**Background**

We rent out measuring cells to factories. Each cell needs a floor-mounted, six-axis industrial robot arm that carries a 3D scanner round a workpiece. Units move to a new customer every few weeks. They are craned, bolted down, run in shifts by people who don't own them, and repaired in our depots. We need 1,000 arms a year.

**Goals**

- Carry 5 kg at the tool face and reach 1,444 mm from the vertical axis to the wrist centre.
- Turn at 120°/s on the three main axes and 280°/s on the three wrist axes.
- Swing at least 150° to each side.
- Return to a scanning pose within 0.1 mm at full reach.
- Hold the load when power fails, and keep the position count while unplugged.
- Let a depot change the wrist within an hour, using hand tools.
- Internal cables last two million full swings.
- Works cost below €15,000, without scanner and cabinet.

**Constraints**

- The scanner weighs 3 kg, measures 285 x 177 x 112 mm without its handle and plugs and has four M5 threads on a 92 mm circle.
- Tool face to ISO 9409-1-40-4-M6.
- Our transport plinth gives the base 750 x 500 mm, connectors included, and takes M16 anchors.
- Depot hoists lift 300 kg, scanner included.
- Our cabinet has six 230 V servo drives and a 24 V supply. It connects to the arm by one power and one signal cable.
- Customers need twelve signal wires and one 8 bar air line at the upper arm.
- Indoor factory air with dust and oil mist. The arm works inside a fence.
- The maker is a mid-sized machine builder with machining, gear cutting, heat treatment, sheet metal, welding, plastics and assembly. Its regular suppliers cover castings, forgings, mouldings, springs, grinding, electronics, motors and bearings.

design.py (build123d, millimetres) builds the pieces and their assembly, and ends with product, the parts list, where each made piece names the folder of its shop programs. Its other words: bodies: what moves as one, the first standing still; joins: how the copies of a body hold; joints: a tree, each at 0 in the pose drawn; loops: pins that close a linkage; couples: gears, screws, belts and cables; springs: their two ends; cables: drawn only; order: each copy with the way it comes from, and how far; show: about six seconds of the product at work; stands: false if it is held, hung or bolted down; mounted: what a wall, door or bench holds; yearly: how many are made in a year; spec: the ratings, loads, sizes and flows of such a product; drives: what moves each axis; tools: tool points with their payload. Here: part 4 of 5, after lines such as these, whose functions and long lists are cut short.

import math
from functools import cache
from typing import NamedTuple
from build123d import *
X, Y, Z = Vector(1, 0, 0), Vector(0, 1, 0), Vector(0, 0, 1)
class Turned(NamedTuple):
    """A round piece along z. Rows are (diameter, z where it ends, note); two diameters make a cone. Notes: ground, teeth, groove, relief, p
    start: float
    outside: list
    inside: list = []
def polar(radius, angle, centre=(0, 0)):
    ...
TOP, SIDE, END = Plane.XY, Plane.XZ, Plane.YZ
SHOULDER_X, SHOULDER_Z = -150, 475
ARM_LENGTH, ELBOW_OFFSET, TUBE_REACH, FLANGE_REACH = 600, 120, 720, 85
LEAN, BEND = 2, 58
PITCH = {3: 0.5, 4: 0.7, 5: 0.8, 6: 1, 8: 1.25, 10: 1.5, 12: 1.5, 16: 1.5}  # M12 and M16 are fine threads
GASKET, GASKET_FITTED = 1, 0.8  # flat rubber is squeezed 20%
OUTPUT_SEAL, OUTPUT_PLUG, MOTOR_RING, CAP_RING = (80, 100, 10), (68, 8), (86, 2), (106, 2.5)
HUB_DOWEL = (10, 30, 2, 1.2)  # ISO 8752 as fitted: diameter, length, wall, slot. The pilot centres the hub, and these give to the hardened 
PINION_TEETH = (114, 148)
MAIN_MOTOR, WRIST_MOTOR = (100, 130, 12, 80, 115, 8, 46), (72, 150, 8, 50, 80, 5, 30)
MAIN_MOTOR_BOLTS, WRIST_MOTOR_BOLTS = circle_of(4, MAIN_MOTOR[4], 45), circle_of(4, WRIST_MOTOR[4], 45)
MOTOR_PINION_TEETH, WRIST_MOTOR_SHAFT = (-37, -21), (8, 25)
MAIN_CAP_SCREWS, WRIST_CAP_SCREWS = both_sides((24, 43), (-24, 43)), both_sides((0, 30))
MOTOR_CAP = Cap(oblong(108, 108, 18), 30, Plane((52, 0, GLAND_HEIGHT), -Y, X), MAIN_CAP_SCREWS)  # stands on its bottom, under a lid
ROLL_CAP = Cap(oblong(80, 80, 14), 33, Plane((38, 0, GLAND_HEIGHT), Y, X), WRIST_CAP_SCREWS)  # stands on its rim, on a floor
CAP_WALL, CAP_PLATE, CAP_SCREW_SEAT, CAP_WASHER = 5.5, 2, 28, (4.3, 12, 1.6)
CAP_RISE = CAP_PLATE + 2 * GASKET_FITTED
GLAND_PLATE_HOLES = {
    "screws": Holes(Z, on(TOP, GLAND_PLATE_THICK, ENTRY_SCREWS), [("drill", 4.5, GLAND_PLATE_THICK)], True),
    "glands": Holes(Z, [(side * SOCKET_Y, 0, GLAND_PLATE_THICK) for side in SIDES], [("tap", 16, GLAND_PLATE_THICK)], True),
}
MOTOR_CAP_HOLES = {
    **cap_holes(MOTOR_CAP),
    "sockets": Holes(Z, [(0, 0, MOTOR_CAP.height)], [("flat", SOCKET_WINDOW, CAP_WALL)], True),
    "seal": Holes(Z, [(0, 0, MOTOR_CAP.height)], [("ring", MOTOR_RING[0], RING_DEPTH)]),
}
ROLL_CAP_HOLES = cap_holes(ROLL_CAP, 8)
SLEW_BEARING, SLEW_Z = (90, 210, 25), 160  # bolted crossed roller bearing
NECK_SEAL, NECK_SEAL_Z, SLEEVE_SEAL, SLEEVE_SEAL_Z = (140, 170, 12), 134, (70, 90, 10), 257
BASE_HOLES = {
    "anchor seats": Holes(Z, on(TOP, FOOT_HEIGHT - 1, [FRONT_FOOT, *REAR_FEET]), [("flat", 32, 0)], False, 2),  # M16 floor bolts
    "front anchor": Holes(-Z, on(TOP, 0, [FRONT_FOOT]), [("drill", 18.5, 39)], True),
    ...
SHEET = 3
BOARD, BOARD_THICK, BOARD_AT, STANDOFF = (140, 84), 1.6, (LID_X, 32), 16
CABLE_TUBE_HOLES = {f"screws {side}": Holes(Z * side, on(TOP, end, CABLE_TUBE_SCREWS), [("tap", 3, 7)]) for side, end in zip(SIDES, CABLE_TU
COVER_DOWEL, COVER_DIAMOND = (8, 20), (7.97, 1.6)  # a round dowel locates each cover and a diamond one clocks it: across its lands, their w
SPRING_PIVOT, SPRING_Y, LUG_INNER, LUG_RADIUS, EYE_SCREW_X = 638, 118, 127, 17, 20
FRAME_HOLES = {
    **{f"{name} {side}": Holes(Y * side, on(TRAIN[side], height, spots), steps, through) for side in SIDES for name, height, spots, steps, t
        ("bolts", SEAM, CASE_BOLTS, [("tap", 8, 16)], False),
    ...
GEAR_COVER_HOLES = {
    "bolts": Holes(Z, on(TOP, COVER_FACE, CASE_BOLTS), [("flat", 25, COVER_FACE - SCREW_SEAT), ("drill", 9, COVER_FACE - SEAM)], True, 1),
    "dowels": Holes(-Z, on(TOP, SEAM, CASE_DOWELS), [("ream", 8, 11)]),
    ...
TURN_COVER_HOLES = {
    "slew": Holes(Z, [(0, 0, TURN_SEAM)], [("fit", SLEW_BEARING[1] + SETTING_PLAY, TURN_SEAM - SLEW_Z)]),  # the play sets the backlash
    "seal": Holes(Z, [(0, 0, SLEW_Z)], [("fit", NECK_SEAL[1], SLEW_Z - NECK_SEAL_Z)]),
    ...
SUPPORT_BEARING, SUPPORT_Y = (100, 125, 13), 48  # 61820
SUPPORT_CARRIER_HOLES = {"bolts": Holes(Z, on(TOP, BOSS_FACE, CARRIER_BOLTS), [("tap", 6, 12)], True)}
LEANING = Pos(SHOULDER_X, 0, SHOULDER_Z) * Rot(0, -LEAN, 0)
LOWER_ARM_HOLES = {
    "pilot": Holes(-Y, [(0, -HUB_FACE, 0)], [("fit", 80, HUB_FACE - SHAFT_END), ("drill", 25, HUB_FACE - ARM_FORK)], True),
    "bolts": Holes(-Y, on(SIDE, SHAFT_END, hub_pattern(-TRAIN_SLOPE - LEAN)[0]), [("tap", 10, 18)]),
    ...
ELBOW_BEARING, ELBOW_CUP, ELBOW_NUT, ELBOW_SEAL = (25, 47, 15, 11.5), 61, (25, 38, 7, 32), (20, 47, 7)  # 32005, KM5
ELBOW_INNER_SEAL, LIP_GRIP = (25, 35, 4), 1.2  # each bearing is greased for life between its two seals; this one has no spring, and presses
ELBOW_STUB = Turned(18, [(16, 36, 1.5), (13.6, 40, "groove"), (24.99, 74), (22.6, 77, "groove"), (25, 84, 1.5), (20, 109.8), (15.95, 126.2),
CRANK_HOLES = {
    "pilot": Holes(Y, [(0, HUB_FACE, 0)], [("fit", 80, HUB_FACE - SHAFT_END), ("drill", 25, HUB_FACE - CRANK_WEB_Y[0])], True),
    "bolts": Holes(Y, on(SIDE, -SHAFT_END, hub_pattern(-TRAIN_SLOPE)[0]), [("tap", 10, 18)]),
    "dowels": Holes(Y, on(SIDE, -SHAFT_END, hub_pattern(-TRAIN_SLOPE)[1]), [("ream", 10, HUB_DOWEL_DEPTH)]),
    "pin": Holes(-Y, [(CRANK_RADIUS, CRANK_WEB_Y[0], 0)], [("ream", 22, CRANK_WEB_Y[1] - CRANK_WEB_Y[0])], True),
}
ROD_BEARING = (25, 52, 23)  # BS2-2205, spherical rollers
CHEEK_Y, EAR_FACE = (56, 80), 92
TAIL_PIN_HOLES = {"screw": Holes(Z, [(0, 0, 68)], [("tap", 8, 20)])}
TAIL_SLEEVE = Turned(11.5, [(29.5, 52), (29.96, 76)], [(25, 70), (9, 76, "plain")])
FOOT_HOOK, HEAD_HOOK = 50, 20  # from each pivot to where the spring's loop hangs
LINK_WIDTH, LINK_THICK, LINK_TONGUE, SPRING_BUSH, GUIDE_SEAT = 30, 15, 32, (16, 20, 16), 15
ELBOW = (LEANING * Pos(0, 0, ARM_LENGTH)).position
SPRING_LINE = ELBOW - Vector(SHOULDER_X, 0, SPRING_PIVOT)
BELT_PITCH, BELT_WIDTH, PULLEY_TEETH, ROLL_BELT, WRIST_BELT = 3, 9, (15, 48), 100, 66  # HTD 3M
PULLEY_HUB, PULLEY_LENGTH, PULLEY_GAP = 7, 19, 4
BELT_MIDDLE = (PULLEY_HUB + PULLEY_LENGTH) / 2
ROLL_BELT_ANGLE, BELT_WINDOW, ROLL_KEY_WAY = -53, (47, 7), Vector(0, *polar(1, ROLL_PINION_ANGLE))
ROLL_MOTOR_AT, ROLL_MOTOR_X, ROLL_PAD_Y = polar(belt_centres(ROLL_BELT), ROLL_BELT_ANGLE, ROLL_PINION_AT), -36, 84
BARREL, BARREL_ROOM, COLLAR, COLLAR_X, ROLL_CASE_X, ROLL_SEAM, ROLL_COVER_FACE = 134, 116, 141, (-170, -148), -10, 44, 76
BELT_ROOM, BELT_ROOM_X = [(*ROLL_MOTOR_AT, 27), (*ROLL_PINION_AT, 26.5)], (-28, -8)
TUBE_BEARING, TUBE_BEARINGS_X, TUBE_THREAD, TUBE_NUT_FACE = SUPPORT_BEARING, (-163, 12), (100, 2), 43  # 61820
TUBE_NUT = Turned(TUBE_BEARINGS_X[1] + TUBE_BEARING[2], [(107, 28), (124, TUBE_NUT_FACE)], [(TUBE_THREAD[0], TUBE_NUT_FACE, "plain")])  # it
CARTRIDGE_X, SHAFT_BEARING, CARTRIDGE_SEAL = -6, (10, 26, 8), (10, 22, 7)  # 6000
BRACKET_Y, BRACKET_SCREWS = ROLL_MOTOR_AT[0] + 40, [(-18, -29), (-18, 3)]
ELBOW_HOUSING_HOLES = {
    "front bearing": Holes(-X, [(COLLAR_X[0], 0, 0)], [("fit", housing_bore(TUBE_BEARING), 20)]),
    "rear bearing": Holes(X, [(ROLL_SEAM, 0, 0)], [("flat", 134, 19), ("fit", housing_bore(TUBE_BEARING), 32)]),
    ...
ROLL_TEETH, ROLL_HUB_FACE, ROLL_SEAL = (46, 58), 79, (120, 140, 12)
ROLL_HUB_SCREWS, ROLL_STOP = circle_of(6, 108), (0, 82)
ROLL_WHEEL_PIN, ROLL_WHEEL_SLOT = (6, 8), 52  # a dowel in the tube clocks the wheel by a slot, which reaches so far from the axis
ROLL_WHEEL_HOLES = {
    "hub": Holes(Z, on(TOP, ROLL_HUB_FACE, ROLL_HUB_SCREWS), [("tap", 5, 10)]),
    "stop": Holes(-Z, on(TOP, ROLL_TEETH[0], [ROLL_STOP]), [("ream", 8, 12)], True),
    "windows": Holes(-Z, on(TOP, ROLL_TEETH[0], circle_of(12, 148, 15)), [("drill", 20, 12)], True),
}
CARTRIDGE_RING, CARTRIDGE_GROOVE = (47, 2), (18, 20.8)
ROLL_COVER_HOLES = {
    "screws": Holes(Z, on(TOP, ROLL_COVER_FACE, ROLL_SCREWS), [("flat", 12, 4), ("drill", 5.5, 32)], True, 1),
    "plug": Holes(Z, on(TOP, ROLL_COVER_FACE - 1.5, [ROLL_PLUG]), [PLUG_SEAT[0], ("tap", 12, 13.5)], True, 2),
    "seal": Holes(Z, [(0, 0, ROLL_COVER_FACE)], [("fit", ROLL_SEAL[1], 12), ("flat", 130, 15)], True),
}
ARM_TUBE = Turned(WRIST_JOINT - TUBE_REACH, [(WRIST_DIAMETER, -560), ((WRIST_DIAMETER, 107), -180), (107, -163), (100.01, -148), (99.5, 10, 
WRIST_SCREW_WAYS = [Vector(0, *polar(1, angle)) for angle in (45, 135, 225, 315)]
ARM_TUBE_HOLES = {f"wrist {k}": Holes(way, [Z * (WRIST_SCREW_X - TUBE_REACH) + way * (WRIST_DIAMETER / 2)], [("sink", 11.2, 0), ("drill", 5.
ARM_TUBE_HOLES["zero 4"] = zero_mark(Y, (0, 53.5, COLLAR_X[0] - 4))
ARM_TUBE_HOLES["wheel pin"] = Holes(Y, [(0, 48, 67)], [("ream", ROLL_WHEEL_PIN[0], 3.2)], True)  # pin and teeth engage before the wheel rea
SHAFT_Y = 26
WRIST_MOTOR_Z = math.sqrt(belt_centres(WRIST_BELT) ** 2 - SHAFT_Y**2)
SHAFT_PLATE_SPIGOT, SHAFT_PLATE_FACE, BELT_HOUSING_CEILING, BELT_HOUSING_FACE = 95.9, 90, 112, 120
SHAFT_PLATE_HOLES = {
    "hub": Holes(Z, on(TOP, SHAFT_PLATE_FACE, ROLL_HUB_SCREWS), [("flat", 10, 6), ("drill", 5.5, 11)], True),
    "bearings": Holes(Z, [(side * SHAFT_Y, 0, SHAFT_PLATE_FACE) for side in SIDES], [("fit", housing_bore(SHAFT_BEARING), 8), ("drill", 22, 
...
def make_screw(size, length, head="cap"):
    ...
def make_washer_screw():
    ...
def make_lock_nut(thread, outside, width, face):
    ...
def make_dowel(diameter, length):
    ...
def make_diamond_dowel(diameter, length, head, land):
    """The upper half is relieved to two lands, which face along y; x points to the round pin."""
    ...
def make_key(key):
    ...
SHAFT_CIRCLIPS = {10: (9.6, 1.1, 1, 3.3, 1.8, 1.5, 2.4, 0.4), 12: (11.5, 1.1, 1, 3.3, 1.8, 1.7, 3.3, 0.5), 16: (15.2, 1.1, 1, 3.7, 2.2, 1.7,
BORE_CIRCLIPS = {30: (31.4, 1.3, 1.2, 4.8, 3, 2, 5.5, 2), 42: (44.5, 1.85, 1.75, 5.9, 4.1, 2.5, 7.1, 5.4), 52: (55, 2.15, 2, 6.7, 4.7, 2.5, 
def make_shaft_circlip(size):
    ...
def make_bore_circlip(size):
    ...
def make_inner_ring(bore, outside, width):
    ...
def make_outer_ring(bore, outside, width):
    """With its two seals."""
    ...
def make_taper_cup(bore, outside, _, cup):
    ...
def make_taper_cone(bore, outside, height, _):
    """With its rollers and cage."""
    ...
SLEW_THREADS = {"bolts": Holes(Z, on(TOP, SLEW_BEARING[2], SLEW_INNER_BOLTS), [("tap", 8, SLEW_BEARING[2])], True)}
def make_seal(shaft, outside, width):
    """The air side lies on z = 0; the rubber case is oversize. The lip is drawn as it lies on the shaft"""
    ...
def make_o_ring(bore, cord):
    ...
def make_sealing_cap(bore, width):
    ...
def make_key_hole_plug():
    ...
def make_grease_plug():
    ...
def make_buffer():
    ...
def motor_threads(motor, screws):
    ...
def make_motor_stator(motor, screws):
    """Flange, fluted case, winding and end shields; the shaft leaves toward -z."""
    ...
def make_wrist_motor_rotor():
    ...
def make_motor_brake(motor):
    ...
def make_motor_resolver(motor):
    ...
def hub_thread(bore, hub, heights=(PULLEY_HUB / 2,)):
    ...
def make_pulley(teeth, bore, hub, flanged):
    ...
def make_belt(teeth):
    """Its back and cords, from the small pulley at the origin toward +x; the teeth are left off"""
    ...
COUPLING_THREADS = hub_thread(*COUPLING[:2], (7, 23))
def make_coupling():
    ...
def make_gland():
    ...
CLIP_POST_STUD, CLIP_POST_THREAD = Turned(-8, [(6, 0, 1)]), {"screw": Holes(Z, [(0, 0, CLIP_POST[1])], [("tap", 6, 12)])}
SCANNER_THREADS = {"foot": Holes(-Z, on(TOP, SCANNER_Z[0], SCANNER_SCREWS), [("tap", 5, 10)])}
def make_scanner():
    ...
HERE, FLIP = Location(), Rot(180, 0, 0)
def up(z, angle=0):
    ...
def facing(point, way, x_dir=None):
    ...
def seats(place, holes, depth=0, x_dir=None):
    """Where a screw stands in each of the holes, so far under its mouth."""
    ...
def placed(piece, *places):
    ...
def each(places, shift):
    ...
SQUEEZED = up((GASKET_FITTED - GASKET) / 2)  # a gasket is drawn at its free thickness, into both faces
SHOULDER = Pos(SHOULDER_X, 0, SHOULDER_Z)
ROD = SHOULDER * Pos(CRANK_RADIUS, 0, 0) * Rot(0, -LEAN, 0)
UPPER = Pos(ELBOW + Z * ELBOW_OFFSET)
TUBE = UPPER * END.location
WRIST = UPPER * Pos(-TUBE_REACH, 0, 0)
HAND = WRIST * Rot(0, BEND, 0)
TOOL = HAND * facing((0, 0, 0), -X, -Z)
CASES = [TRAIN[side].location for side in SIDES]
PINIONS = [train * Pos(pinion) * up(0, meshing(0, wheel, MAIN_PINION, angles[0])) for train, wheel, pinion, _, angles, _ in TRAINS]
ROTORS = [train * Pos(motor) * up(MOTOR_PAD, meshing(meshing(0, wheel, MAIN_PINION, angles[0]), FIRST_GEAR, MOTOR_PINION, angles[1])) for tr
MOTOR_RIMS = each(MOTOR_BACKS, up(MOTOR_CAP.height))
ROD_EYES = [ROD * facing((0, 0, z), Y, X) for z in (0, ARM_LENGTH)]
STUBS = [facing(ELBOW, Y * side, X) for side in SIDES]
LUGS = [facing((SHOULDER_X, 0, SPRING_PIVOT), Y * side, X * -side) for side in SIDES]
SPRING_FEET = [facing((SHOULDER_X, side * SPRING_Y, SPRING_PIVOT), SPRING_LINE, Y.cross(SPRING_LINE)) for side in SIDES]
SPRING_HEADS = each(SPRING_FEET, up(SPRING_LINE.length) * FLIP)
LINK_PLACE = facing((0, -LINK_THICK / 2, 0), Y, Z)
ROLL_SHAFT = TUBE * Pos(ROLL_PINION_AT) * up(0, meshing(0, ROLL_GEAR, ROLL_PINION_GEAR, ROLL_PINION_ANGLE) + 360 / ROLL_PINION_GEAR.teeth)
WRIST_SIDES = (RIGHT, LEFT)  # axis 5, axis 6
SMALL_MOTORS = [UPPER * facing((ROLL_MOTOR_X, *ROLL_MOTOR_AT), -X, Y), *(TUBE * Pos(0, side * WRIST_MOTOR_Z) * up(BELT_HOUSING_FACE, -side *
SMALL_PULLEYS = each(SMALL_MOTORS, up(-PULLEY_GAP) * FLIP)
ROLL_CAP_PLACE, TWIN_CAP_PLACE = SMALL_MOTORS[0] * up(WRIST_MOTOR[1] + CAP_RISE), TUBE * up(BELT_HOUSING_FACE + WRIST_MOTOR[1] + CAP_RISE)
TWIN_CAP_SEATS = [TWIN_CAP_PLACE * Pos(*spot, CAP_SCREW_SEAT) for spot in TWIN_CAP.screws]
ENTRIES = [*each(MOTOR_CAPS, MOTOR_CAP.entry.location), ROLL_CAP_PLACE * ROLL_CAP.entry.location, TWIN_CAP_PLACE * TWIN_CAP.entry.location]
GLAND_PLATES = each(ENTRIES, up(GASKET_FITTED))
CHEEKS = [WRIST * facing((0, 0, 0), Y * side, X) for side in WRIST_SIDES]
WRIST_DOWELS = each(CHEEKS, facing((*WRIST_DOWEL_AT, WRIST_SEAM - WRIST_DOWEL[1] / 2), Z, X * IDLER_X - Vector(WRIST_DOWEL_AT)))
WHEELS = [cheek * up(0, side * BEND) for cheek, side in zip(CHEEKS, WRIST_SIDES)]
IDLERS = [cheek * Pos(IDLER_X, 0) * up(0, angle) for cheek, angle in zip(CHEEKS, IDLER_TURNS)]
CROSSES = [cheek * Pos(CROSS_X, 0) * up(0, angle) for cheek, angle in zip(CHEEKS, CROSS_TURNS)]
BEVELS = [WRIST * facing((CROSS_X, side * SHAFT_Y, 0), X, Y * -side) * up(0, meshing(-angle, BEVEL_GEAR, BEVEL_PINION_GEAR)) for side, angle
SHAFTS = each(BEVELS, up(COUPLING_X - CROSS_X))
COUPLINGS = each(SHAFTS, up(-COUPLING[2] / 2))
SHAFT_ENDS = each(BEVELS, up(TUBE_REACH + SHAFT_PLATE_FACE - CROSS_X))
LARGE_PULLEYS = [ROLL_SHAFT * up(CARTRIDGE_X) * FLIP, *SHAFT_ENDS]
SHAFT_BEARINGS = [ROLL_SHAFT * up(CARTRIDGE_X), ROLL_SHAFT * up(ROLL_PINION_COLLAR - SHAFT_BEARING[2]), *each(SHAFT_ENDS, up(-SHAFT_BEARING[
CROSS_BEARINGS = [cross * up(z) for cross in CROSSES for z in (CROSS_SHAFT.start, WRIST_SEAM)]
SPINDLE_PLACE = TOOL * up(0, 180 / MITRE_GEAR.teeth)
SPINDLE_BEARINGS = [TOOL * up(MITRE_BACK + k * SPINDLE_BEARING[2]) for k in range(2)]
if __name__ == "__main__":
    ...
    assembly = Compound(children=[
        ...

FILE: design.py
        CASES[1] * up(SUPPORT_Y) * make_inner_ring(*SUPPORT_BEARING),  # Support bearing inner-1
        CASES[1] * up(SUPPORT_Y) * make_outer_ring(*SUPPORT_BEARING),  # Support bearing outer-1

        LEANING * make_lower_arm(),  # Lower arm-1
        *placed(make_buffer(), seats(HERE, FRAME_HOLES["buffers"]), seats(LEANING, LOWER_ARM_HOLES["front buffer"]), seats(LEANING, LOWER_ARM_HOLES["rear buffer"])),  # Buffer
        SHOULDER * make_crank(),  # Crank-1
        ROD_EYES[0] * make_crank_pin(),  # Crank pin-1
        ROD_EYES[0] * up(-12.7) * make_shaft_circlip(25),  # Crank pin circlip-1
        ROD * make_parallel_rod(),  # Parallel rod-1
        *placed(make_inner_ring(*ROD_BEARING), each(ROD_EYES, up(-ROD_BEARING[2] / 2))),  # Rod bearing inner
        *placed(make_outer_ring(*ROD_BEARING), each(ROD_EYES, up(-ROD_BEARING[2] / 2))),  # Rod bearing outer
        *placed(make_bore_circlip(52), each(ROD_EYES, up(-13.5))),  # Rod circlip
        ROD_EYES[1] * make_tail_pin(),  # Tail pin-1
        ROD_EYES[1] * make_tail_sleeve(),  # Tail sleeve-1
        ROD_EYES[1] * up(TAIL_SLEEVE.outside[-1][1]) * make_screw(8, 25),  # Tail screw-1
        *placed(make_elbow_stub(), STUBS),  # Elbow stub
        *placed(make_taper_cone(*ELBOW_BEARING), each(STUBS, up(ELBOW_CUP))),  # Elbow bearing inner
        *placed(make_taper_cup(*ELBOW_BEARING), each(STUBS, up(ELBOW_CUP))),  # Elbow bearing outer
        *placed(make_lock_nut(*ELBOW_NUT), each(STUBS, up(ELBOW_CUP + ELBOW_BEARING[2]))),  # Elbow lock nut
        *placed(make_seal(*ELBOW_SEAL), each(STUBS, up(EAR_FACE - 0.5) * FLIP)),  # Elbow seal
        *placed(make_seal(ELBOW_INNER_SEAL[0] - LIP_GRIP, *ELBOW_INNER_SEAL[1:]), each(STUBS, up(CHEEK_Y[0]))),  # Elbow inner seal
        *placed(make_spring_pin(), LUGS),  # Spring pin
        *placed(make_foot_link(), each(SPRING_FEET, LINK_PLACE)),  # Foot link
        *placed(make_head_link(), each(SPRING_HEADS, LINK_PLACE)),  # Head link
        *placed(sleeve(*SPRING_BUSH), each(LUGS + STUBS, up(SPRING_Y - SPRING_BUSH[2] / 2))),  # Spring bush
        *placed(make_shaft_circlip(16), each(LUGS, up(108.8)), each(STUBS, up(126.2))),  # Spring circlip
        *placed(make_guide_rod(), each(SPRING_FEET, up(FOOT_HOOK + LINK_TONGUE - GUIDE_SEAT))),  # Guide rod
        *placed(make_guide_tube(), each(SPRING_HEADS, up(HEAD_HOOK + LINK_TONGUE - GUIDE_SEAT))),  # Guide tube
        *placed(make_balancing_spring(), each(SPRING_FEET, up(FOOT_HOOK, 90))),  # Balancing spring

        UPPER * make_elbow_housing(),  # Elbow housing-1
        UPPER * SIDE.offset(-BRACKET_Y - SHEET).location * make_service_bracket(),  # Service bracket-1
        TUBE * make_arm_tube(),  # Arm tube-1
        *placed(make_inner_ring(*TUBE_BEARING), [TUBE * up(x) for x in TUBE_BEARINGS_X]),  # Tube bearing inner
        *placed(make_outer_ring(*TUBE_BEARING), [TUBE * up(x) for x in TUBE_BEARINGS_X]),  # Tube bearing outer
        TUBE * make_tube_lock_nut(),  # Tube lock nut-1
        TUBE * make_roll_wheel(),  # Roll wheel-1
        seats(TUBE, ARM_TUBE_HOLES["wheel pin"], 4.5)[0] * make_dowel(*ROLL_WHEEL_PIN),  # Roll wheel pin-1
        TUBE * Pos(*ROLL_STOP, ROLL_TEETH[0]) * make_dowel(8, 20),  # Roll stop pin-1
        ROLL_SHAFT * make_roll_pinion(),  # Roll pinion-1
        ROLL_SHAFT * make_pinion_cartridge(),  # Pinion cartridge-1
        ROLL_SHAFT * up(sum(CARTRIDGE_GROOVE) / 2) * make_o_ring(*CARTRIDGE_RING),  # Cartridge O-ring-1
        ROLL_SHAFT * up(BELT_ROOM_X[0] - 0.5) * FLIP * make_sealing_cap(*BELT_WINDOW),  # Belt window cap-1
        *placed(make_key_hole_plug(), seats(UPPER, ELBOW_HOUSING_HOLES["key hole"]), seats(TUBE, ARM_TUBE_HOLES["key hole"])),  # Key hole plug
        ROLL_SHAFT * up(20) * make_seal(*CARTRIDGE_SEAL),  # Cartridge seal-1
        *placed(make_inner_ring(*SHAFT_BEARING), SHAFT_BEARINGS),  # Shaft bearing inner
        *placed(make_outer_ring(*SHAFT_BEARING), SHAFT_BEARINGS),  # Shaft bearing outer
        TUBE * make_roll_cover(),  # Roll cover-1
        TUBE * up(ROLL_COVER_FACE) * FLIP * make_seal(*ROLL_SEAL),  # Roll seal-1
        *placed(make_screw(5, 40), seats(TUBE, ROLL_COVER_HOLES["screws"], 4)),  # Roll cover screw
        TUBE * make_shaft_plate(),  # Shaft plate-1
        *placed(make_screw(5, 12), seats(TUBE, SHAFT_PLATE_HOLES["hub"], 6)),  # Shaft plate screw
        TUBE * make_belt_housing(),  # Belt housing-1
        *placed(make_screw(5, 40), seats(TUBE, BELT_HOUSING_HOLES["screws"])),  # Belt housing screw
        *placed(make_motor_stator(WRIST_MOTOR, WRIST_CAP_SCREWS), SMALL_MOTORS),  # Wrist motor stator
        *placed(make_wrist_motor_rotor(), SMALL_MOTORS),  # Wrist motor rotor
        *placed(make_motor_brake(WRIST_MOTOR), SMALL_MOTORS),  # Wrist motor brake
        *placed(make_motor_resolver(WRIST_MOTOR), SMALL_MOTORS),  # Wrist motor resolver
        *placed(make_washer_screw(), [motor * Pos(*spot, WRIST_MOTOR[2]) for motor in SMALL_MOTORS for spot in WRIST_MOTOR_BOLTS]),  # Wrist motor screw
        *placed(make_wrist_motor_gasket(), each(SMALL_MOTORS, up(WRIST_MOTOR[1]) * SQUEEZED)),  # Wrist motor gasket
        ROLL_CAP_PLACE * up(GASKET_FITTED - CAP_RISE) * make_roll_cap_floor(),  # Roll cap floor-1
        TWIN_CAP_PLACE * up(GASKET_FITTED - CAP_RISE) * make_twin_cap_floor(),  # Twin cap floor-1
        ROLL_CAP_PLACE * up(-GASKET_FITTED) * SQUEEZED * make_roll_cap_gasket(),  # Roll cap gasket-1
        TWIN_CAP_PLACE * up(-GASKET_FITTED) * SQUEEZED * make_twin_cap_gasket(),  # Twin cap gasket-1
        ROLL_CAP_PLACE * make_roll_motor_cap(),  # Roll motor cap-1
        TWIN_CAP_PLACE * make_twin_motor_cap(),  # Twin motor cap-1
        *placed(sleeve(*CAP_WASHER), TWIN_CAP_SEATS),  # Twin cap washer
        *placed(make_screw(4, 40), [rim * Pos(*spot, GASKET_FITTED + CAP_PLATE) for rim in MOTOR_RIMS for spot in MOTOR_CAP.screws], [ROLL_CAP_PLACE * Pos(*spot, CAP_SCREW_SEAT) for spot in ROLL_CAP.screws], each(TWIN_CAP_SEATS, up(CAP_WASHER[2]))),  # Motor cap screw
        *placed(make_gland_plate_gasket(), each(ENTRIES, SQUEEZED)),  # Gland plate gasket
        *placed(make_gland_plate(), GLAND_PLATES),  # Gland plate
        *placed(make_screw(4, 12), *(seats(plate, GLAND_PLATE_HOLES["screws"]) for plate in GLAND_PLATES)),  # Gland plate screw
        *placed(make_gland(), *(seats(plate, GLAND_PLATE_HOLES["glands"]) for plate in GLAND_PLATES)),  # Cable gland
        *placed(make_pulley(PULLEY_TEETH[0], WRIST_MOTOR_SHAFT[0], 17, True), SMALL_PULLEYS),  # Motor pulley
        *placed(make_pulley(PULLEY_TEETH[1], DRIVE_SHAFT[0], 20, False), LARGE_PULLEYS),  # Shaft pulley
        TUBE * Pos(ROLL_MOTOR_AT) * up(CARTRIDGE_X - BELT_MIDDLE, ROLL_BELT_ANGLE + 180) * make_belt(ROLL_BELT),  # Roll belt-1
        *placed(make_belt(WRIST_BELT), [TUBE * facing((0, side * WRIST_MOTOR_Z, SHAFT_PLATE_FACE + BELT_MIDDLE), Z, (side * SHAFT_Y, -side * WRIST_MOTOR_Z, 0)) for side in WRIST_SIDES]),  # Wrist belt
        *placed(make_drive_shaft(), SHAFTS),  # Drive shaft
        *placed(make_coupling(), COUPLINGS),  # Coupling
        *placed(make_screw(4, 5, "set"), each(SMALL_PULLEYS, facing((9 - SHAFT_FLAT, 0, PULLEY_HUB / 2), X)), each(LARGE_PULLEYS, facing((10 - SHAFT_FLAT, 0, PULLEY_HUB / 2), X)), *(seats(coupling, COUPLING_THREADS["set screw"], 1 + SHAFT_FLAT) for coupling in COUPLINGS)),  # Set screw

        WRIST * make_wrist_housing(),  # Wrist housing-1
        *placed(make_screw(5, 12, "sunk"), *(seats(TUBE, ARM_TUBE_HOLES[f"wrist {k}"]) for k in range(len(WRIST_SCREW_WAYS)))),  # Wrist screw
        *placed(make_bevel_pinion(), BEVELS),  # Bevel pinion
        *placed(make_inner_ring(*BEVEL_BEARING), each(BEVELS, up(27))),  # Bevel bearing inner
        *placed(make_outer_ring(*BEVEL_BEARING), each(BEVELS, up(27))),  # Bevel bearing outer
        *placed(make_shaft_circlip(10), each(BEVELS, up(41))),  # Bevel shaft circlip
        *placed(make_bore_circlip(30), each(BEVELS, up(41))),  # Bevel bore circlip
        *placed(make_cross_shaft(), CROSSES),  # Cross shaft
        *placed(make_key(CROSS_KEY), CROSSES),  # Cross key
        *placed(make_bevel_wheel(), each(CROSSES, up(SHAFT_Y) * FLIP)),  # Bevel wheel
        *placed(sleeve(10.1, 16, BEVEL_SHIM), each(CROSSES, up(CROSS_BEARING_Y + CROSS_BEARING[2]))),  # Bevel shim
        *placed(make_inner_ring(*CROSS_BEARING), CROSS_BEARINGS),  # Cross bearing inner
        *placed(make_outer_ring(*CROSS_BEARING), CROSS_BEARINGS),  # Cross bearing outer
        *placed(make_idler(), IDLERS),  # Idler
        *placed(sleeve(*IDLER_BEARING), each(IDLERS, up(GEAR_FLOOR + 0.5))),  # Idler needle bearing
        *placed(make_dowel(8, 24), each(IDLERS, up(GEAR_FLOOR - 9))),  # Idler pin
        *placed(make_inner_ring(*FORK_BEARING), each(WHEELS, up(FORK_BEARING_Y))),  # Fork bearing inner
        *placed(make_outer_ring(*FORK_BEARING), each(WHEELS, up(FORK_BEARING_Y))),  # Fork bearing outer
        *placed(make_wrist_cover(), CHEEKS),  # Wrist cover
        *placed(make_diamond_dowel(*WRIST_DOWEL, *WRIST_DIAMOND), WRIST_DOWELS),  # Wrist dowel
        *placed(make_screw(3, 10), *(seats(cheek, WRIST_COVER_HOLES["screws"], 10.5) for cheek in CHEEKS)),  # Wrist cover screw
        *placed(make_grease_plug(), each(CHEEKS, up(WRIST_HALF))),  # Grease plug
        HAND * make_tilting_body(),  # Tilting body-1
        WHEELS[0] * make_bend_wheel(),  # Bend wheel-1
        *placed(make_screw(5, 20), seats(WHEELS[0], BEND_WHEEL_HOLES["screws"], 8.5)),  # Bend wheel screw
        WHEELS[1] * make_trunnion(),  # Trunnion-1
        WHEELS[1] * up(MITRE_BACK) * make_inner_ring(*MITRE_BEARING),  # Mitre bearing inner-1
        WHEELS[1] * up(MITRE_BACK) * make_outer_ring(*MITRE_BEARING),  # Mitre bearing outer-1
        WHEELS[1] * make_mitre_shaft(),  # Mitre shaft-1
        WHEELS[1] * up(MITRE_BACK - BEVEL_SHIM) * sleeve(12.1, 18, BEVEL_SHIM),  # Mitre shim-1
        WHEELS[1] * make_key(MITRE_KEY),  # Mitre key-1
        WHEELS[1] * make_twist_wheel(),  # Twist wheel-1
        WHEELS[1] * up(TWIST_HUB_END) * make_shaft_circlip(12),  # Mitre circlip-1
        SPINDLE_PLACE * make_flange_spindle(),  # Flange spindle-1
        TOOL * up(MITRE_BACK - BEVEL_SHIM) * sleeve(20.1, 28, BEVEL_SHIM),  # Spindle shim-1
        SPINDLE_PLACE * make_key(SPINDLE_KEY),  # Spindle key-1
        *placed(make_inner_ring(*SPINDLE_BEARING), SPINDLE_BEARINGS),  # Spindle bearing inner
        *placed(make_outer_ring(*SPINDLE_BEARING), SPINDLE_BEARINGS),  # Spindle bearing outer
        TOOL * up(TOOL_FLANGE.start) * make_bore_circlip(42),  # Spindle circlip-1
        TOOL * up(FLANGE_SEAL_Z + FLANGE_SEAL[2]) * FLIP * make_seal(*FLANGE_SEAL),  # Flange seal-1
        TOOL * make_tool_flange(),  # Tool flange-1
        TOOL * up(FLANGE_WASHER_Z) * sleeve(*FLANGE_WASHER),  # Flange washer-1
        TOOL * up(FLANGE_WASHER_Z + FLANGE_WASHER[2]) * make_screw(6, 20),  # Flange screw-1
        TOOL * Pos(*FLANGE_DOWEL, FLANGE_REACH - 7) * make_dowel(6, 12),  # Flange dowel-1
        TOOL * make_scanner_adapter(),  # Scanner adapter-1
        *placed(make_screw(6, 30), seats(TOOL, ADAPTER_HOLES["flange"], 47)),  # Adapter screw
        TOOL * make_scanner(),  # Scanner-1
        *placed(make_screw(5, 16), each(seats(TOOL, ADAPTER_HOLES["scanner"], 8), FLIP)),  # Scanner screw
    ])


# Parts list


def threads(*features):
    """The threads of hole tables and turned profiles."""
    found = []
    for feature in features:
        if isinstance(feature, Turned):
            ends = contour(feature.start, feature.outside)
            found += [{"male": True, "d": 2 * a[0], "pitch": a[2], "from": [0, 0, a[1]], "to": [0, 0, b[1]]} for a, b in zip(ends[::2], ends[1::2]) if not isinstance(a[2], str)]
        else:
            found += [{"male": False, "d": d, "pitch": PITCH[d], "from": list(spot), "to": list(Vector(spot) - holes.way * depth)} for holes in feature.values() for kind, d, depth in holes.steps if kind == "tap" for spot in holes.spots]
    return {"threads": found} if found else {}


def plain_thread(male, d, pitch, start, end):
    return {"threads": [{"male": male, "d": d, "pitch": pitch, "from": [0, 0, start], "to": [0, 0, end]}]}


def made(name, material, finish, *features, **more):
    return {name: {"folder": name.lower().replace(" ", "_"), "material": material, "finish": finish, **threads(*features), **more}}


def bought(name, what, grams=None, material="steel", finish="zinc steel", **more):
    return {name: {"bought": what, **({"grams": grams, "material": material, "finish": finish} if grams else {}), **more}}


def bearing(name, what, grams):
    inner = 0.68 if "taper" in what else 0.5
    return {**bought(f"{name} inner", what, inner * grams, "bearing steel 100Cr6", GROUND), **bought(f"{name} outer", what, (1 - inner) * grams, "bearing steel 100Cr6", GROUND)}


def seal(name, sizes, grams):
    return bought(name, "rotary shaft seal {} x {} x {}, type A, nbr".format(*sizes), grams, "rubber NBR", "black rubber")


def diamond_dowel(name, sizes, grams):
    return bought(name, "hardened diamond locating pin {} m6 x {}, head {} over lands {} wide".format(*sizes), grams, "bearing steel 100Cr6", GROUND)


def circlips(standard, table, sizes):
    return {name: bought(name, "{0} {1} x {4}, groove {2} x {3}".format(standard, size, *table[size]), table[size][-1], "spring steel", BLACKENED, flexible=True)[name] for name, size in sizes.items()}


def servomotor(name, what, grams, cap_threads):
    return {**bought(f"{name} stator", what, 0.62 * grams, finish=ORANGE, **threads(cap_threads)), **bought(f"{name} rotor", what, 0.22 * grams, finish=GROUND), **bought(f"{name} brake", what, 0.12 * grams, finish=BLACKENED), **bought(f"{name} resolver", what, 0.04 * grams, finish="copper")}


ORANGE, GROUND, BLACKENED, STEEL = "#e0621f paint", "ground steel", "blackened steel", "steel"
IRON, DUCTILE, CAST_ALUMINIUM, GEAR_STEEL, ALLOY_STEEL, C45 = "cast iron", "ductile iron", "aluminium A356", "case-hardening steel 16MnCr5", "alloy steel 42CrMo4", "steel C45"
SCREWS = {
    "Plate screw": "ISO7380 M5x10", "Board screw": "ISO4762 M3x8", "Clip screw": "ISO4762 M6x10", "Battery clip screw": "ISO7380 M6x12", "Battery clip nut": "ISO4032 M6",
    "Base bolt": "ISO4762 M8x80", "Slewing bolt": "ISO4762 M8x30", "Turn wheel bolt": "ISO4762 M8x20", "Turn cover screw": "ISO4762 M8x25", "Cover dowel": "ISO2338 8x20",
    "Hub bolt": "ISO4762 M10x35", "Gear cover screw": "ISO4762 M8x25", "Bearing cap screw": "ISO10642 M5x16", "Main motor screw": "ISO4762 M8x25", "Lifting eye screw": "ISO4762 M8x20",
    "Carrier screw": "ISO4762 M6x40", "Tail screw": "ISO4762 M8x25", "Roll stop pin": "ISO2338 8x20", "Roll cover screw": "ISO4762 M5x40", "Shaft plate screw": "ISO4762 M5x12",
    "Belt housing screw": "ISO4762 M5x40", "Motor cap screw": "ISO4762 M4x40", "Set screw": "ISO4026 M4x5", "Wrist screw": "ISO10642 M5x12",
    "Wrist cover screw": "ISO4762 M3x10", "Bend wheel screw": "ISO4762 M5x20", "Flange screw": "ISO4762 M6x20", "Flange dowel": "ISO2338 6x12",
    "Earth stud": "ISO4762 M6x16", "Earth nut": "ISO4032 M6", "Adapter screw": "ISO4762 M6x30", "Scanner screw": "ISO4762 M5x16",
    "Gland plate screw": "ISO4762 M4x12", "Roll wheel pin": "ISO2338 6x8", "Earth screw": "ISO4762 M6x10", "Cable flange screw": "ISO4762 M4x12", "Cable tube screw": "ISO4762 M3x10",
}
PIECES = {
    **made("Base", IRON, ORANGE, BASE_HOLES),
    **made("Stop pin", C45, ORANGE),
    **made("Connector plate", "steel DC01", ORANGE),
    **made("Board cover", "steel DC01", ORANGE),
    **made("Measurement board", "FR4", "green plastic"),
    **made("Turn wheel", GEAR_STEEL, STEEL),
    **made("Turn cover", IRON, ORANGE, TURN_COVER_HOLES),
    **made("Frame", IRON, ORANGE, FRAME_HOLES),
    **made("Pinion shaft", GEAR_STEEL, GROUND),
    **made("First wheel", GEAR_STEEL, STEEL),
    **made("Output wheel", GEAR_STEEL, STEEL),
    **made("Gear cover", IRON, ORANGE, GEAR_COVER_HOLES),
    **made("Bearing cap", C45, ORANGE),
    **made("Motor cap", CAST_ALUMINIUM, ORANGE, MOTOR_CAP_HOLES),
    **made("Lifting eye", "mild steel S235", ORANGE),
    **made("Support carrier", C45, BLACKENED, SUPPORT_CARRIER_HOLES),
    **made("Lower arm", DUCTILE, ORANGE, LOWER_ARM_HOLES),

    **made("Crank", DUCTILE, ORANGE, CRANK_HOLES),
    **made("Crank pin", ALLOY_STEEL, BLACKENED),
    **made("Parallel rod", DUCTILE, ORANGE),
    **made("Tail pin", ALLOY_STEEL, BLACKENED, TAIL_PIN_HOLES),
    **made("Tail sleeve", C45, BLACKENED),
    **made("Elbow stub", ALLOY_STEEL, BLACKENED, ELBOW_STUB),
    **made("Spring pin", ALLOY_STEEL, BLACKENED),
    **made("Foot link", "mild steel S235", ORANGE),
    **made("Head link", "mild steel S235", ORANGE),
    **made("Guide rod", C45, STEEL),
    **made("Guide tube", "brass C360", "brass"),
    **made("Balancing spring", "spring steel", ORANGE),
    **made("Elbow housing", CAST_ALUMINIUM, ORANGE, ELBOW_HOUSING_HOLES),
    **made("Service bracket", "steel DC01", ORANGE),
    **made("Arm tube", "structural steel S355", ORANGE, ARM_TUBE),
    **made("Roll wheel", ALLOY_STEEL, STEEL, ROLL_WHEEL_HOLES),
    **made("Roll pinion", GEAR_STEEL, GROUND),
    **made("Pinion cartridge", "aluminium 6061-T6", "aluminium"),
    **made("Roll cover", CAST_ALUMINIUM, ORANGE, ROLL_COVER_HOLES),
    **made("Shaft plate", CAST_ALUMINIUM, ORANGE, SHAFT_PLATE_HOLES),
    **made("Belt housing", CAST_ALUMINIUM, ORANGE, BELT_HOUSING_HOLES),
    **made("Roll motor cap", CAST_ALUMINIUM, ORANGE, ROLL_CAP_HOLES),
    **made("Twin motor cap", CAST_ALUMINIUM, ORANGE, TWIN_CAP_HOLES),
    **made("Drive shaft", "hardened shaft steel", GROUND),
    **made("Wrist housing", CAST_ALUMINIUM, ORANGE, WRIST_HOUSING_HOLES),
    **made("Wrist cover", CAST_ALUMINIUM, ORANGE),
    **made("Bevel pinion", GEAR_STEEL, GROUND),
    **made("Bevel wheel", GEAR_STEEL, STEEL),
    **made("Cross shaft", GEAR_STEEL, GROUND),
    **made("Idler", GEAR_STEEL, STEEL),
    **made("Bend wheel", GEAR_STEEL, STEEL),
    **made("Twist wheel", GEAR_STEEL, STEEL),
    **made("Tilting body", CAST_ALUMINIUM, ORANGE, TILTING_BODY_HOLES),
    **made("Trunnion", ALLOY_STEEL, STEEL),
    **made("Mitre shaft", GEAR_STEEL, GROUND),
    **made("Flange spindle", GEAR_STEEL, GROUND, SPINDLE_HOLES),
    **made("Tool flange", ALLOY_STEEL, "nickel", TOOL_FLANGE_HOLES),
    **made("Scanner adapter", "aluminium 6061-T6", "#1e2022 paint"),
    **made("Neck sleeve", "bearing steel 100Cr6", GROUND),
    **made("Tube lock nut", C45, BLACKENED, **plain_thread(False, *TUBE_THREAD, TUBE_NUT.start, TUBE_NUT_FACE)),
    **made("Bottom plate", "steel DC01", ORANGE),
    **made("Motor lid", "steel DC01", ORANGE),
    **made("Roll cap floor", "steel DC01", ORANGE),
    **made("Twin cap floor", "steel DC01", ORANGE),
    **made("Gland plate", "mild steel S235", ORANGE, GLAND_PLATE_HOLES),
    **made("Cable flange", "aluminium 6061-T6", ORANGE),
    **made("Cable tube", "aluminium 6061-T6", "aluminium", CABLE_TUBE_HOLES),
    **made("Cable drum", CAST_ALUMINIUM, ORANGE),
    **made("Loop floor", "PP", "black plastic"),
    **made("Connector gasket", "rubber NBR", "black rubber"),
    **made("Board cover gasket", "rubber NBR", "black rubber"),
    **made("Motor lid gasket", "rubber NBR", "black rubber"),
    **made("Roll cap gasket", "rubber NBR", "black rubber"),
    **made("Twin cap gasket", "rubber NBR", "black rubber"),
    **made("Wrist motor gasket", "rubber NBR", "black rubber"),
    **made("Gland plate gasket", "rubber NBR", "black rubber"),
    **{name: {"bought": what} for name, what in SCREWS.items()},
    **servomotor("Main motor", "AC servomotor 100 square, 1.2 kW, 230 V, 6 A, 3.8 N m, 9.5 N m peak, 3000 rpm, with 24 V spring brake 6 N m, resolver 5 V 10 kHz ratio 0.5, thermistor, oil-tight shaft lip seal and hardened and ground pinion m1 z11", 5400, motor_threads(MAIN_MOTOR, MAIN_CAP_SCREWS)),
    **servomotor("Wrist motor", "AC servomotor 72 square, 200 W, 230 V, 1.3 A, 0.64 N m, 1.9 N m peak, 3000 rpm, with 24 V spring brake 1 N m, resolver 5 V 10 kHz ratio 0.5 and thermistor", 2100, motor_threads(WRIST_MOTOR, WRIST_CAP_SCREWS)),
    **bought("Slewing bearing inner", "bolted crossed roller bearing 90 x 210 x 25, static 76.8 kN", 2100, "bearing steel 100Cr6", GROUND, **threads(SLEW_THREADS)),
    **bought("Slewing bearing outer", "bolted crossed roller bearing 90 x 210 x 25, static 76.8 kN", 2800, "bearing steel 100Cr6", GROUND),
    **bearing("Pinion bearing", "taper roller bearing 30203, 17 x 40 x 13.25", 80),
    **bearing("Output bearing", "taper roller bearing 32916, 80 x 110 x 20", 500),
    **bearing("Support bearing", "sealed ball bearing 61820, 100 x 125 x 13", 310),
    **bearing("Rod bearing", "sealed spherical roller bearing BS2-2205, 25 x 52 x 23, static 44 kN", 230),
    **bearing("Elbow bearing", "taper roller bearing 32005, 25 x 47 x 15", 110),
    **bearing("Tube bearing", "sealed ball bearing 61820, 100 x 125 x 13", 310),
    **bearing("Shaft bearing", "sealed ball bearing 6000, 10 x 26 x 8", 19),
    **bearing("Bevel bearing", "sealed double-row angular ball bearing 3200, 10 x 30 x 14", 50),
    **bearing("Cross bearing", "sealed ball bearing 6000, 10 x 26 x 8", 19),
    **bearing("Fork bearing", "sealed ball bearing 61808, 40 x 52 x 7", 33),
    **bearing("Mitre bearing", "double-row angular ball bearing 3001, 12 x 28 x 12", 30),
    **bearing("Spindle bearing", "angular ball bearing 7004, matched pair, 20 x 42 x 12", 68),
    **bought("Idler needle bearing", "needle bearing HK0810, 8 x 12 x 10", 3, "bearing steel 100Cr6", GROUND),
    **bought("Idler pin", "hardened dowel pin ISO 8734 8 x 24", 9, "bearing steel 100Cr6", GROUND),
    **bought("Hub dowel", "slotted spring pin ISO 8752 {} x {}, heavy duty, 70.16 kN".format(*HUB_DOWEL), 11, "spring steel", BLACKENED),
    **diamond_dowel("Cover diamond dowel", COVER_DOWEL + COVER_DIAMOND, 6),
    **diamond_dowel("Wrist dowel", WRIST_DOWEL + WRIST_DIAMOND, 0.9),
    **bought("Spring bush", "sintered bush 16 x 20 x 16", 12, "sintered bronze", "bronze"),
    **seal("Neck seal", NECK_SEAL, 170),
    **seal("Sleeve seal", SLEEVE_SEAL, 55),
    **seal("Output seal", OUTPUT_SEAL, 62),
    **seal("Elbow seal", ELBOW_SEAL, 16),
    **bought("Elbow inner seal", "grease seal G 25 x 35 x 4, single lip, nbr", 4, "rubber NBR", "black rubber"),
    **seal("Cartridge seal", CARTRIDGE_SEAL, 4),
    **seal("Roll seal", ROLL_SEAL, 105),
    **seal("Flange seal", FLANGE_SEAL, 10),
    **bought("Sealing cap", "rubber-covered end cap 68 x 8", 35, "rubber NBR", "black rubber"),
    **bought("Grease plug", "rubber sealing plug 32", 4, "rubber NBR", "black rubber"),
    **circlips("shaft circlip DIN 471", SHAFT_CIRCLIPS, {"Crank pin circlip": 25, "Spring circlip": 16, "Bevel shaft circlip": 10, "Mitre circlip": 12}),
    **circlips("bore circlip DIN 472", BORE_CIRCLIPS, {"Rod circlip": 52, "Bevel bore circlip": 30, "Spindle circlip": 42}),
    **bought("Pinion key", "parallel key DIN 6885 A 6 x 6 x 14", 3.6, C45, STEEL),
    **bought("Cross key", "parallel key DIN 6885 A 3 x 3 x 8", 0.5, C45, STEEL),
    **bought("Mitre key", "parallel key DIN 6885 A 4 x 4 x 18", 2.2, C45, STEEL),
    **bought("Spindle key", "parallel key DIN 6885 A 5 x 5 x 16", 3, C45, STEEL),
    **bought("Elbow lock nut", "lock nut KM5, M25x1.5", 28, **plain_thread(False, 25, 1.5, 0, ELBOW_NUT[2])),
    **bought("Wrist motor screw", "socket screw M4x16 with captive washer 9 x 0.8", 2.6, **plain_thread(True, 4, 0.7, 0, -15.2)),
    **bought("Pinion shim", "shim ring DIN 988 28 x 40 x 0.5", 2.5),
    **bought("Output shim", "shim ring DIN 988 90 x 110 x 0.5", 12),
    **bought("Bevel shim", "shim ring DIN 988 10 x 16 x 0.3", 0.3),
    **bought("Mitre shim", "shim ring DIN 988 12 x 18 x 0.3", 0.3),
    **bought("Spindle shim", "shim ring DIN 988 20 x 28 x 0.3", 0.7),
    **{name: {"bought": "ORING {}x{}".format(*size)} for name, size in (("Motor O-ring", MOTOR_RING), ("Cap O-ring", CAP_RING), ("Cartridge O-ring", CARTRIDGE_RING))},
    **bought("Belt window cap", "rubber-covered end cap 47 x 7", 16, "rubber NBR", "black rubber"),
    **bought("Key hole plug", "rubber blanking plug 10", 0.5, "rubber NBR", "black rubber"),
    **bought("Harness clamp", "cushioned loop clip for a 28 mm bundle, long leg, M6", 20, finish="black rubber"),
    **bought("Cable tie", "cable tie 4.8 x 200, nylon, 220 N", 1.3, "PA6", "black plastic", flexible=True),
    **bought("Lead clip", "cushioned loop clip for a 13 mm bundle, M6", 10, finish="black rubber"),
    **bought("Arm harness clip", "cushioned loop clip for a 20 mm bundle, M6", 14, finish="black rubber"),
    **bought("Clip post", "steel hexagon standoff M6x45, male and female, 10 across flats", 28, **threads(CLIP_POST_STUD, CLIP_POST_THREAD)),
    **bought("Flange washer", "shaft end washer 6.6 x 22 x 6, hardened to 45 HRC", 16, finish=BLACKENED),
    **bought("Twin cap washer", "thick washer DIN 7349 M4, 12 x 1.6", 1.2),
    **bought("Earth terminal", "bare ring terminal M6, 4 to 6 mm2", 2.2, "copper", "nickel"),
    **bought("Oil plug", "screw plug M12x1.5 with captive sealing ring", 11, **plain_thread(True, 12, 1.5, 0, -9)),
    **bought("Buffer", "polyurethane buffer 25 x 10, 90 Shore A, with one steel stud M6", 16, "TPU", "black rubber", **plain_thread(True, 6, 1, 0, -7)),
    **bought("Motor pulley", "timing pulley HTD 3M, 15 teeth, 9 mm belt, bore 8, flanged", 18, finish=STEEL, **threads(hub_thread(WRIST_MOTOR_SHAFT[0], 17))),
    **bought("Shaft pulley", "timing pulley HTD 3M, 48 teeth, 9 mm belt, bore 10", 50, "aluminium 6061-T6", "aluminium", **threads(hub_thread(DRIVE_SHAFT[0], 20))),
    **bought("Roll belt", "timing belt HTD 3M, 9 wide, endless, 300 long, 100 teeth", 6, "rubber", "black rubber", flexible=True),
    **bought("Wrist belt", "timing belt HTD 3M, 9 wide, endless, 198 long, 66 teeth", 4, "rubber", "black rubber", flexible=True),
    **bought("Coupling", "rigid set-screw shaft coupling 10 x 22 x 30", 70, finish=BLACKENED, **threads(COUPLING_THREADS)),
    **bought("Cable gland", "cable gland M16x1.5, for cable 4.5 to 9", 8, "PA6", "black plastic", **plain_thread(True, 16, 1.5, 0, -8)),
    **bought("Power socket", "circular panel socket M40, 32 poles, 400 V, 16 A", 150, "brass", "nickel", **plain_thread(True, 40, 1.5, 0, -12)),
    **bought("Power socket nut", "hex lock nut M40x1.5, 46 across flats, 5 high", 24, "brass", "nickel", **plain_thread(False, 40, 1.5, 0, 5)),
    **bought("Signal socket", "circular panel socket M23, 12 poles, 160 V, 7 A", 60, "brass", "nickel", **plain_thread(True, 25, 1.5, 0, -12)),
    **bought("Signal socket nut", "hex lock nut M25x1.5, 30 across flats, 3.5 high", 8, "brass", "nickel", **plain_thread(False, 25, 1.5, 0, 3.5)),
    **bought("User socket", "circular panel socket M12 A, 12 poles, 30 V, 1.5 A", 22, "brass", "nickel", **plain_thread(True, 16, 1.5, 0, -12)),
    **bought("Air coupling", "push-in bulkhead union for 8 mm hose, 10 bar", 35, "brass", "nickel", **plain_thread(True, 16, 1.5, 0, -12)),
    **bought("Brake release button", "panel push button 16 mm, momentary, 24 V, 5 A", 18, "stainless steel 304", "stainless steel", **plain_thread(True, 16, 1.5, 0, -12)),
    **bought("Panel nut", "hex lock nut M16x1.5, 19 across flats, 2.8 high", 2.6, "brass", "nickel", **plain_thread(False, 16, 1.5, 0, 2.8)),
    **bought("Standoff", "hexagon standoff M3x16, female both ends", 2.6, "brass", "brass", **plain_thread(False, 3, 0.5, 0, STANDOFF)),
    **bought("Battery", "primary lithium cell C, 3.6 V, 7.7 Ah, with protection fuse and plug lead", 50, finish="blue plastic"),
    **bought("P-clip", "cushioned loop clip for a 26 mm bundle, long leg, M6", 18, finish="black rubber"),
    **bought("Scanner", "structured-light 3D scanner with two cameras and projector, 24 V, 60 W", 3000, "aluminium", "#1e2022 plastic", **threads(SCANNER_THREADS)),
}


# What moves as one, and what holds it together


def copies(name, first=1, last=None):
    return [f"{name}-{k}" for k in range(first, (last or first) + 1)]


def nth(k, *names):
    return [f"{name}-{k}" for name in names]


def share(name, k, count):
    """The k-th batch of so many copies."""
    return copies(name, (k - 1) * count + 1, k * count)


def rings(name, k=1):
    return nth(k, f"{name} inner", f"{name} outer")


def motor_case(name, k):
    return nth(k, f"{name} stator", f"{name} brake", f"{name} resolver")


def entry_parts(k):
    return [*nth(k, "Gland plate", "Gland plate gasket"), *share("Gland plate screw", k, 2), *share("Cable gland", k, 2)]


def output_parts(k):
    return [*nth(k, "Output wheel", "Sealing cap"), *share("Output bearing inner", k, 2), *share("Hub bolt", k, 6), *share("Hub dowel", k, 2)]


PAIR, THREE = (1, 2), (1, 2, 3)
BODIES = {
    "base": ["Base-1"],
    "frame": [
        *nth(1, "Frame", "Turn cover", "Slewing bearing outer", "Neck seal", "Sleeve seal", "Support carrier", "Support bearing inner", "Clip post", "Arm harness clip"), "Clip screw-6", *copies("Oil plug", 8, 12),
        *nth(1, "Cable flange", "Cable tube", "Cable drum"), *copies("Cable flange screw", 1, 3), *copies("Cable tube screw", 1, 6), *copies("Cable tie", 1, 2),
        *(copy for k in PAIR for copy in nth(k, "Output seal", "Gear cover", "Bearing cap", "Cap O-ring", "Output shim", "Lifting eye", "Spring pin", "Spring circlip")),
        *(copy for k in THREE for copy in (*motor_case("Main motor", k), *nth(k, "Motor cap", "Motor lid", "Motor lid gasket", "Pinion shim"), *entry_parts(k))),
        *(copy for name, count in (("Slewing bolt", 12), ("Turn cover screw", 14), ("Cover dowel", 3), ("Cover diamond dowel", 3), ("Pinion bearing outer", 6), ("Output bearing outer", 4), ("Gear cover screw", 24), ("Bearing cap screw", 12), ("Oil plug", 6), ("Buffer", 4),
                                   ("Main motor screw", 12), ("Lifting eye screw", 4), ("Carrier screw", 6), ("Motor cap screw", 12), ("Motor O-ring", 6), ("Lead clip", 2), ("Clip screw", 2)) for copy in copies(name, 1, count))],
    "lower arm": [*nth(1, "Lower arm", "Support bearing outer"), "Earth terminal-4", "Earth screw-2", "Arm harness clip-2", "Clip screw-7", *output_parts(1), *copies("Buffer", 5, 6), *copies("Spring circlip", 3, 4), *(copy for k in PAIR for copy in nth(k, "Elbow stub", "Elbow bearing inner", "Elbow lock nut"))],
    "crank": [*nth(1, "Crank", "Crank pin", "Crank pin circlip", "Rod bearing inner"), *output_parts(2)],
    "rod": ["Parallel rod-1", *copies("Rod bearing outer", 1, 2), *copies("Rod circlip", 1, 2)],
    "upper arm": [
        *nth(1, "Elbow housing", "Service bracket", "Tail pin", "Tail sleeve", "Tail screw", "Pinion cartridge", "Cartridge seal", "Roll cover", "Roll seal", "Roll motor cap", "Roll cap floor", "Roll cap gasket", "Wrist motor gasket", "Roll belt", "Cartridge O-ring", "Belt window cap", "Key hole plug"), "Oil plug-7", *motor_case("Wrist motor", 1),
        *nth(2, "Rod bearing inner", "User socket", "Air coupling"), *(copy for k in PAIR for copy in nth(k, "Elbow bearing outer", "Elbow seal", "Elbow inner seal", "Tube bearing outer", "Shaft bearing outer")),
        *copies("Plate screw", 13, 14), *copies("Panel nut", 4, 5), "Lead clip-3", "P-clip-2", *copies("Clip screw", 3, 4), *copies("Roll cover screw", 1, 8), *copies("Wrist motor screw", 1, 4), *copies("Motor cap screw", 13, 14), *entry_parts(4)],
    "tube": [
        *nth(1, "Arm tube", "Tube lock nut", "Roll wheel", "Roll wheel pin", "Roll stop pin", "Shaft plate", "Belt housing", "Twin motor cap", "Twin cap floor", "Twin cap gasket", "Wrist housing"), "Key hole plug-2", *motor_case("Wrist motor", 2), *motor_case("Wrist motor", 3),
        *(copy for k in PAIR for copy in nth(k, "Tube bearing inner", "Wrist belt", "Bevel bearing outer", "Bevel bore circlip", "Idler pin", "Fork bearing outer", "Wrist cover", "Grease plug")),
        *copies("Shaft bearing outer", 3, 4), *copies("Shaft plate screw", 1, 6), *copies("Belt housing screw", 1, 4), *copies("Wrist motor screw", 5, 12), *copies("Motor cap screw", 15, 18), *copies("Twin cap washer", 1, 4), *copies("Wrist motor gasket", 2, 3), *entry_parts(5),
        *copies("Wrist screw", 1, 4), *copies("Cross bearing outer", 1, 4), *copies("Wrist dowel", 1, 2), *copies("Wrist cover screw", 1, 12)],
    "hand": [*nth(1, "Tilting body", "Bend wheel", "Trunnion", "Mitre bearing outer", "Spindle circlip", "Flange seal"), *copies("Bend wheel screw", 1, 4), *copies("Fork bearing inner", 1, 2), *copies("Spindle bearing outer", 1, 2)],
    "flange": [*nth(1, "Tool flange", "Flange spindle", "Spindle shim", "Spindle key", "Flange washer", "Flange screw", "Flange dowel", "Scanner adapter", "Scanner"), *copies("Spindle bearing inner", 1, 2), *copies("Adapter screw", 1, 4), *copies("Scanner screw", 1, 4)],
    **{f"pinion {k}": [*nth(k, "Pinion shaft", "Pinion key", "First wheel"), *share("Pinion bearing inner", k, 2)] for k in THREE},
    **{f"rotor {k}": nth(k, "Main motor rotor") for k in THREE},
    **{f"rotor {k + 3}": nth(k, "Wrist motor rotor", "Motor pulley", "Set screw") for k in THREE},
    "pinion 4": [*nth(1, "Roll pinion", "Shaft pulley"), "Set screw-4", *copies("Shaft bearing inner", 1, 2)],
    **{f"shaft {k + 4}": [*nth(k, "Drive shaft", "Coupling", "Bevel pinion", "Bevel bearing inner", "Bevel shaft circlip"), f"Shaft pulley-{k + 1}", f"Shaft bearing inner-{k + 2}", f"Set screw-{k + 4}", *share("Set screw", k + 3, 2)] for k in PAIR},
    **{f"cross shaft {k + 4}": [*nth(k, "Cross shaft", "Cross key", "Bevel wheel", "Bevel shim"), *share("Cross bearing inner", k, 2)] for k in PAIR},
    **{f"idler {k + 4}": nth(k, "Idler", "Idler needle bearing") for k in PAIR},
    "mitre": nth(1, "Mitre shaft", "Mitre shim", "Mitre key", "Twist wheel", "Mitre circlip", "Mitre bearing inner"),
    **{f"spring foot {k}": nth(k, "Foot link", "Spring bush", "Guide rod", "Balancing spring") for k in PAIR},
    **{f"spring head {k}": [*nth(k, "Head link", "Guide tube"), f"Spring bush-{k + 2}"] for k in PAIR},
}


def joined(how, holder, *held):
    return [[copy, holder, how] for entry in held for copy in ([entry] if isinstance(entry, str) else entry)]


# Screws are class 12.9. They, the clip post and the lock nuts get thread locker, which also seals the holes that go through into oil or grease;
# the flat joints of the turn, gear, roll and wrist covers, the slewing bearing, the neck sleeve, the roll wheel's slot and the carrier get anaerobic sealant,
# the bottom plate a bead of silicone, and the roll stop pin, whose hole goes through, retaining compound
# Solid dowels (m6 in H7), fork bearings (j5) and the drive shafts' bearings (h6) are drawn at nominal size: their "press" is a close push fit
JOINS = [
    *joined("press", "Base-1", "Stop pin-1", "Neck sleeve-1"),
    *joined("clamp", "P-clip-1", "Battery-1"),
    *joined("rests", "Bottom plate-1", "Loop floor-1"),
    *joined("tie", "Cable drum-1", copies("Cable tie", 1, 2)),
    *joined("press", "Turn cover-1", "Neck seal-1", "Pinion bearing outer-1"),
    *joined("press", "Frame-1", "Sleeve seal-1", copies("Cover dowel", 1, 3), copies("Cover diamond dowel", 1, 3), copies("Output seal", 1, 2), copies("Spring pin", 1, 2), copies("Pinion bearing outer", 2, 3), "Pinion bearing outer-5", "Output bearing outer-1", "Output bearing outer-3"),
    *joined("press", "Support carrier-1", "Support bearing inner-1"),
    *joined("press", "Lower arm-1", "Support bearing outer-1", copies("Hub dowel", 1, 2)),
    *joined("press", "Crank-1", copies("Hub dowel", 3, 4)),
    *joined("press", "Crank pin-1", "Crank-1", "Rod bearing inner-1"),
    *joined("press", "Parallel rod-1", copies("Rod bearing outer", 1, 2)),
    *joined("press", "Tail pin-1", "Elbow housing-1", "Rod bearing inner-2"),
    *joined("press", "Elbow housing-1", "Belt window cap-1", "Key hole plug-1", copies("Elbow bearing outer", 1, 2), copies("Elbow seal", 1, 2), copies("Elbow inner seal", 1, 2), copies("Tube bearing outer", 1, 2)),
    *joined("press", "Pinion cartridge-1", "Cartridge seal-1", copies("Shaft bearing outer", 1, 2)),
    *joined("press", "Roll pinion-1", copies("Shaft bearing inner", 1, 2)),
    *joined("press", "Roll cover-1", "Roll seal-1"),
    *joined("press", "Arm tube-1", "Roll wheel-1", "Roll wheel pin-1", "Key hole plug-2", copies("Tube bearing inner", 1, 2)),
    *joined("press", "Roll wheel-1", "Roll stop pin-1"),
    *joined("press", "Shaft plate-1", copies("Shaft bearing outer", 3, 4)),
    *joined("press", "Wrist housing-1", copies("Bevel bearing outer", 1, 2), copies("Fork bearing outer", 1, 2), copies("Idler pin", 1, 2), copies("Wrist dowel", 1, 2), "Cross bearing outer-1", "Cross bearing outer-3"),
    *joined("press", "Bend wheel-1", "Fork bearing inner-1"),
    *joined("press", "Trunnion-1", "Fork bearing inner-2", "Mitre bearing outer-1"),
    *joined("glue", "Tilting body-1", "Trunnion-1"),  # retaining compound: a press would pinch the bearing inside
    *joined("press", "Tilting body-1", "Flange seal-1", copies("Spindle bearing outer", 1, 2)),
    *joined("press", "Mitre shaft-1", "Mitre bearing inner-1", "Twist wheel-1"),
    *joined("press", "Flange spindle-1", copies("Spindle bearing inner", 1, 2)),
    *joined("press", "Tool flange-1", "Flange dowel-1"),
    *(join for k in THREE for join in joined("press", f"Pinion shaft-{k}", f"First wheel-{k}", share("Pinion bearing inner", k, 2))),
    *(join for k in PAIR for join in (
        *joined("press", f"Output wheel-{k}", f"Sealing cap-{k}", share("Output bearing inner", k, 2)),
        *joined("press", f"Gear cover-{k}", f"Output bearing outer-{2 * k}", f"Pinion bearing outer-{2 * k + 2}"),
        *joined("press", f"Foot link-{k}", nth(k, "Spring bush", "Guide rod")),
        *joined("linked", f"Foot link-{k}", f"Balancing spring-{k}"),  # its other loop hangs in the head link in the same way
        *joined("press", f"Head link-{k}", f"Spring bush-{k + 2}", f"Guide tube-{k}"),
        *joined("press", f"Drive shaft-{k}", f"Shaft bearing inner-{k + 2}"),
        *joined("press", f"Bevel pinion-{k}", f"Bevel bearing inner-{k}"),
        *joined("press", f"Cross shaft-{k}", f"Bevel wheel-{k}", share("Cross bearing inner", k, 2)),
        *joined("press", f"Idler-{k}", f"Idler needle bearing-{k}"),
        *joined("press", f"Wrist cover-{k}", f"Grease plug-{k}"))),
]


def hinge(name, on_body, moves, place, travel=None):
    """About the z axis of place."""
    return {"name": name, "type": "hinge", "on": on_body, "moves": moves, "at": list(place.position), "axis": list(place.z_axis.direction), **({"range": travel} if travel else {})}


def geared(follows, drive, driven, driver, between, way=-1):
    return {"follows": follows, "drive": drive, "ratio": way * driver.teeth / driven.teeth, "between": between}


FORWARD = facing((0, 0, 0), -Y)  # axes 2, 3 and 5 count forward and down
SPRING_TRAVEL = math.dist(polar(ARM_LENGTH, 90 - 70), (0, SPRING_PIVOT - SHOULDER_Z)) - SPRING_LINE.length
JOINTS = [
    hinge("axis 1", "base", "frame", up(SLEW_Z + SLEW_BEARING[2] / 2), [-170, 170]),
    hinge("axis 2", "frame", "lower arm", SHOULDER * FORWARD, [-70 - LEAN, 70 - LEAN]),
    hinge("axis 3", "lower arm", "upper arm", Pos(ELBOW) * FORWARD, [-65 + LEAN, 70 + LEAN]),  # the rod holds this angle to the floor, and the controller limits it there too
    hinge("axis 4", "upper arm", "tube", TUBE, [-150, 150]),
    hinge("axis 5", "tube", "hand", WRIST * FORWARD, [-115 + BEND, 115 + BEND]),
    hinge("axis 6", "hand", "flange", TOOL * up(FLANGE_REACH), [-300, 300]),
    hinge("crank", "frame", "crank", SHOULDER * FORWARD),
    hinge("rod", "crank", "rod", ROD * FORWARD),
    *(hinge(f"pinion {k}", "frame", f"pinion {k}", place * up(PINION_TEETH[1])) for k, place in zip(THREE, PINIONS)),
    *(hinge(f"rotor {k}", "frame", f"rotor {k}", place) for k, place in zip(THREE, ROTORS)),
    hinge("pinion 4", "upper arm", "pinion 4", ROLL_SHAFT),
    hinge("rotor 4", "upper arm", "rotor 4", SMALL_MOTORS[0] * FLIP),
    hinge("mitre", "hand", "mitre", WHEELS[1] * up(BODY_HALF)),
    *(joint for k in PAIR for joint in (
        hinge(f"idler {k + 4}", "tube", f"idler {k + 4}", IDLERS[k - 1] * up(sum(WRIST_TEETH) / 2)),
        hinge(f"cross shaft {k + 4}", "tube", f"cross shaft {k + 4}", CROSSES[k - 1] * up(SHAFT_Y)),
        hinge(f"shaft {k + 4}", "tube", f"shaft {k + 4}", SHAFT_ENDS[k - 1]),
        hinge(f"rotor {k + 4}", "tube", f"rotor {k + 4}", SMALL_MOTORS[k]),
        hinge(f"spring swing {k}", "frame", f"spring foot {k}", SPRING_FEET[k - 1] * FORWARD),
        {**hinge(f"spring stretch {k}", f"spring foot {k}", f"spring head {k}", SPRING_FEET[k - 1] * up(SPRING_LINE.length / 2), [-1, math.ceil(SPRING_TRAVEL)]), "type": "slide"})),
]
LOOPS = [
    {"between": ["rod", "upper arm"], "at": list(ROD_EYES[1].position), "axis": [0, -1, 0]},
    *({"between": [f"spring head {k}", "lower arm"], "at": list(head.position), "axis": [0, -1, 0]} for k, head in zip(PAIR, SPRING_HEADS)),
]
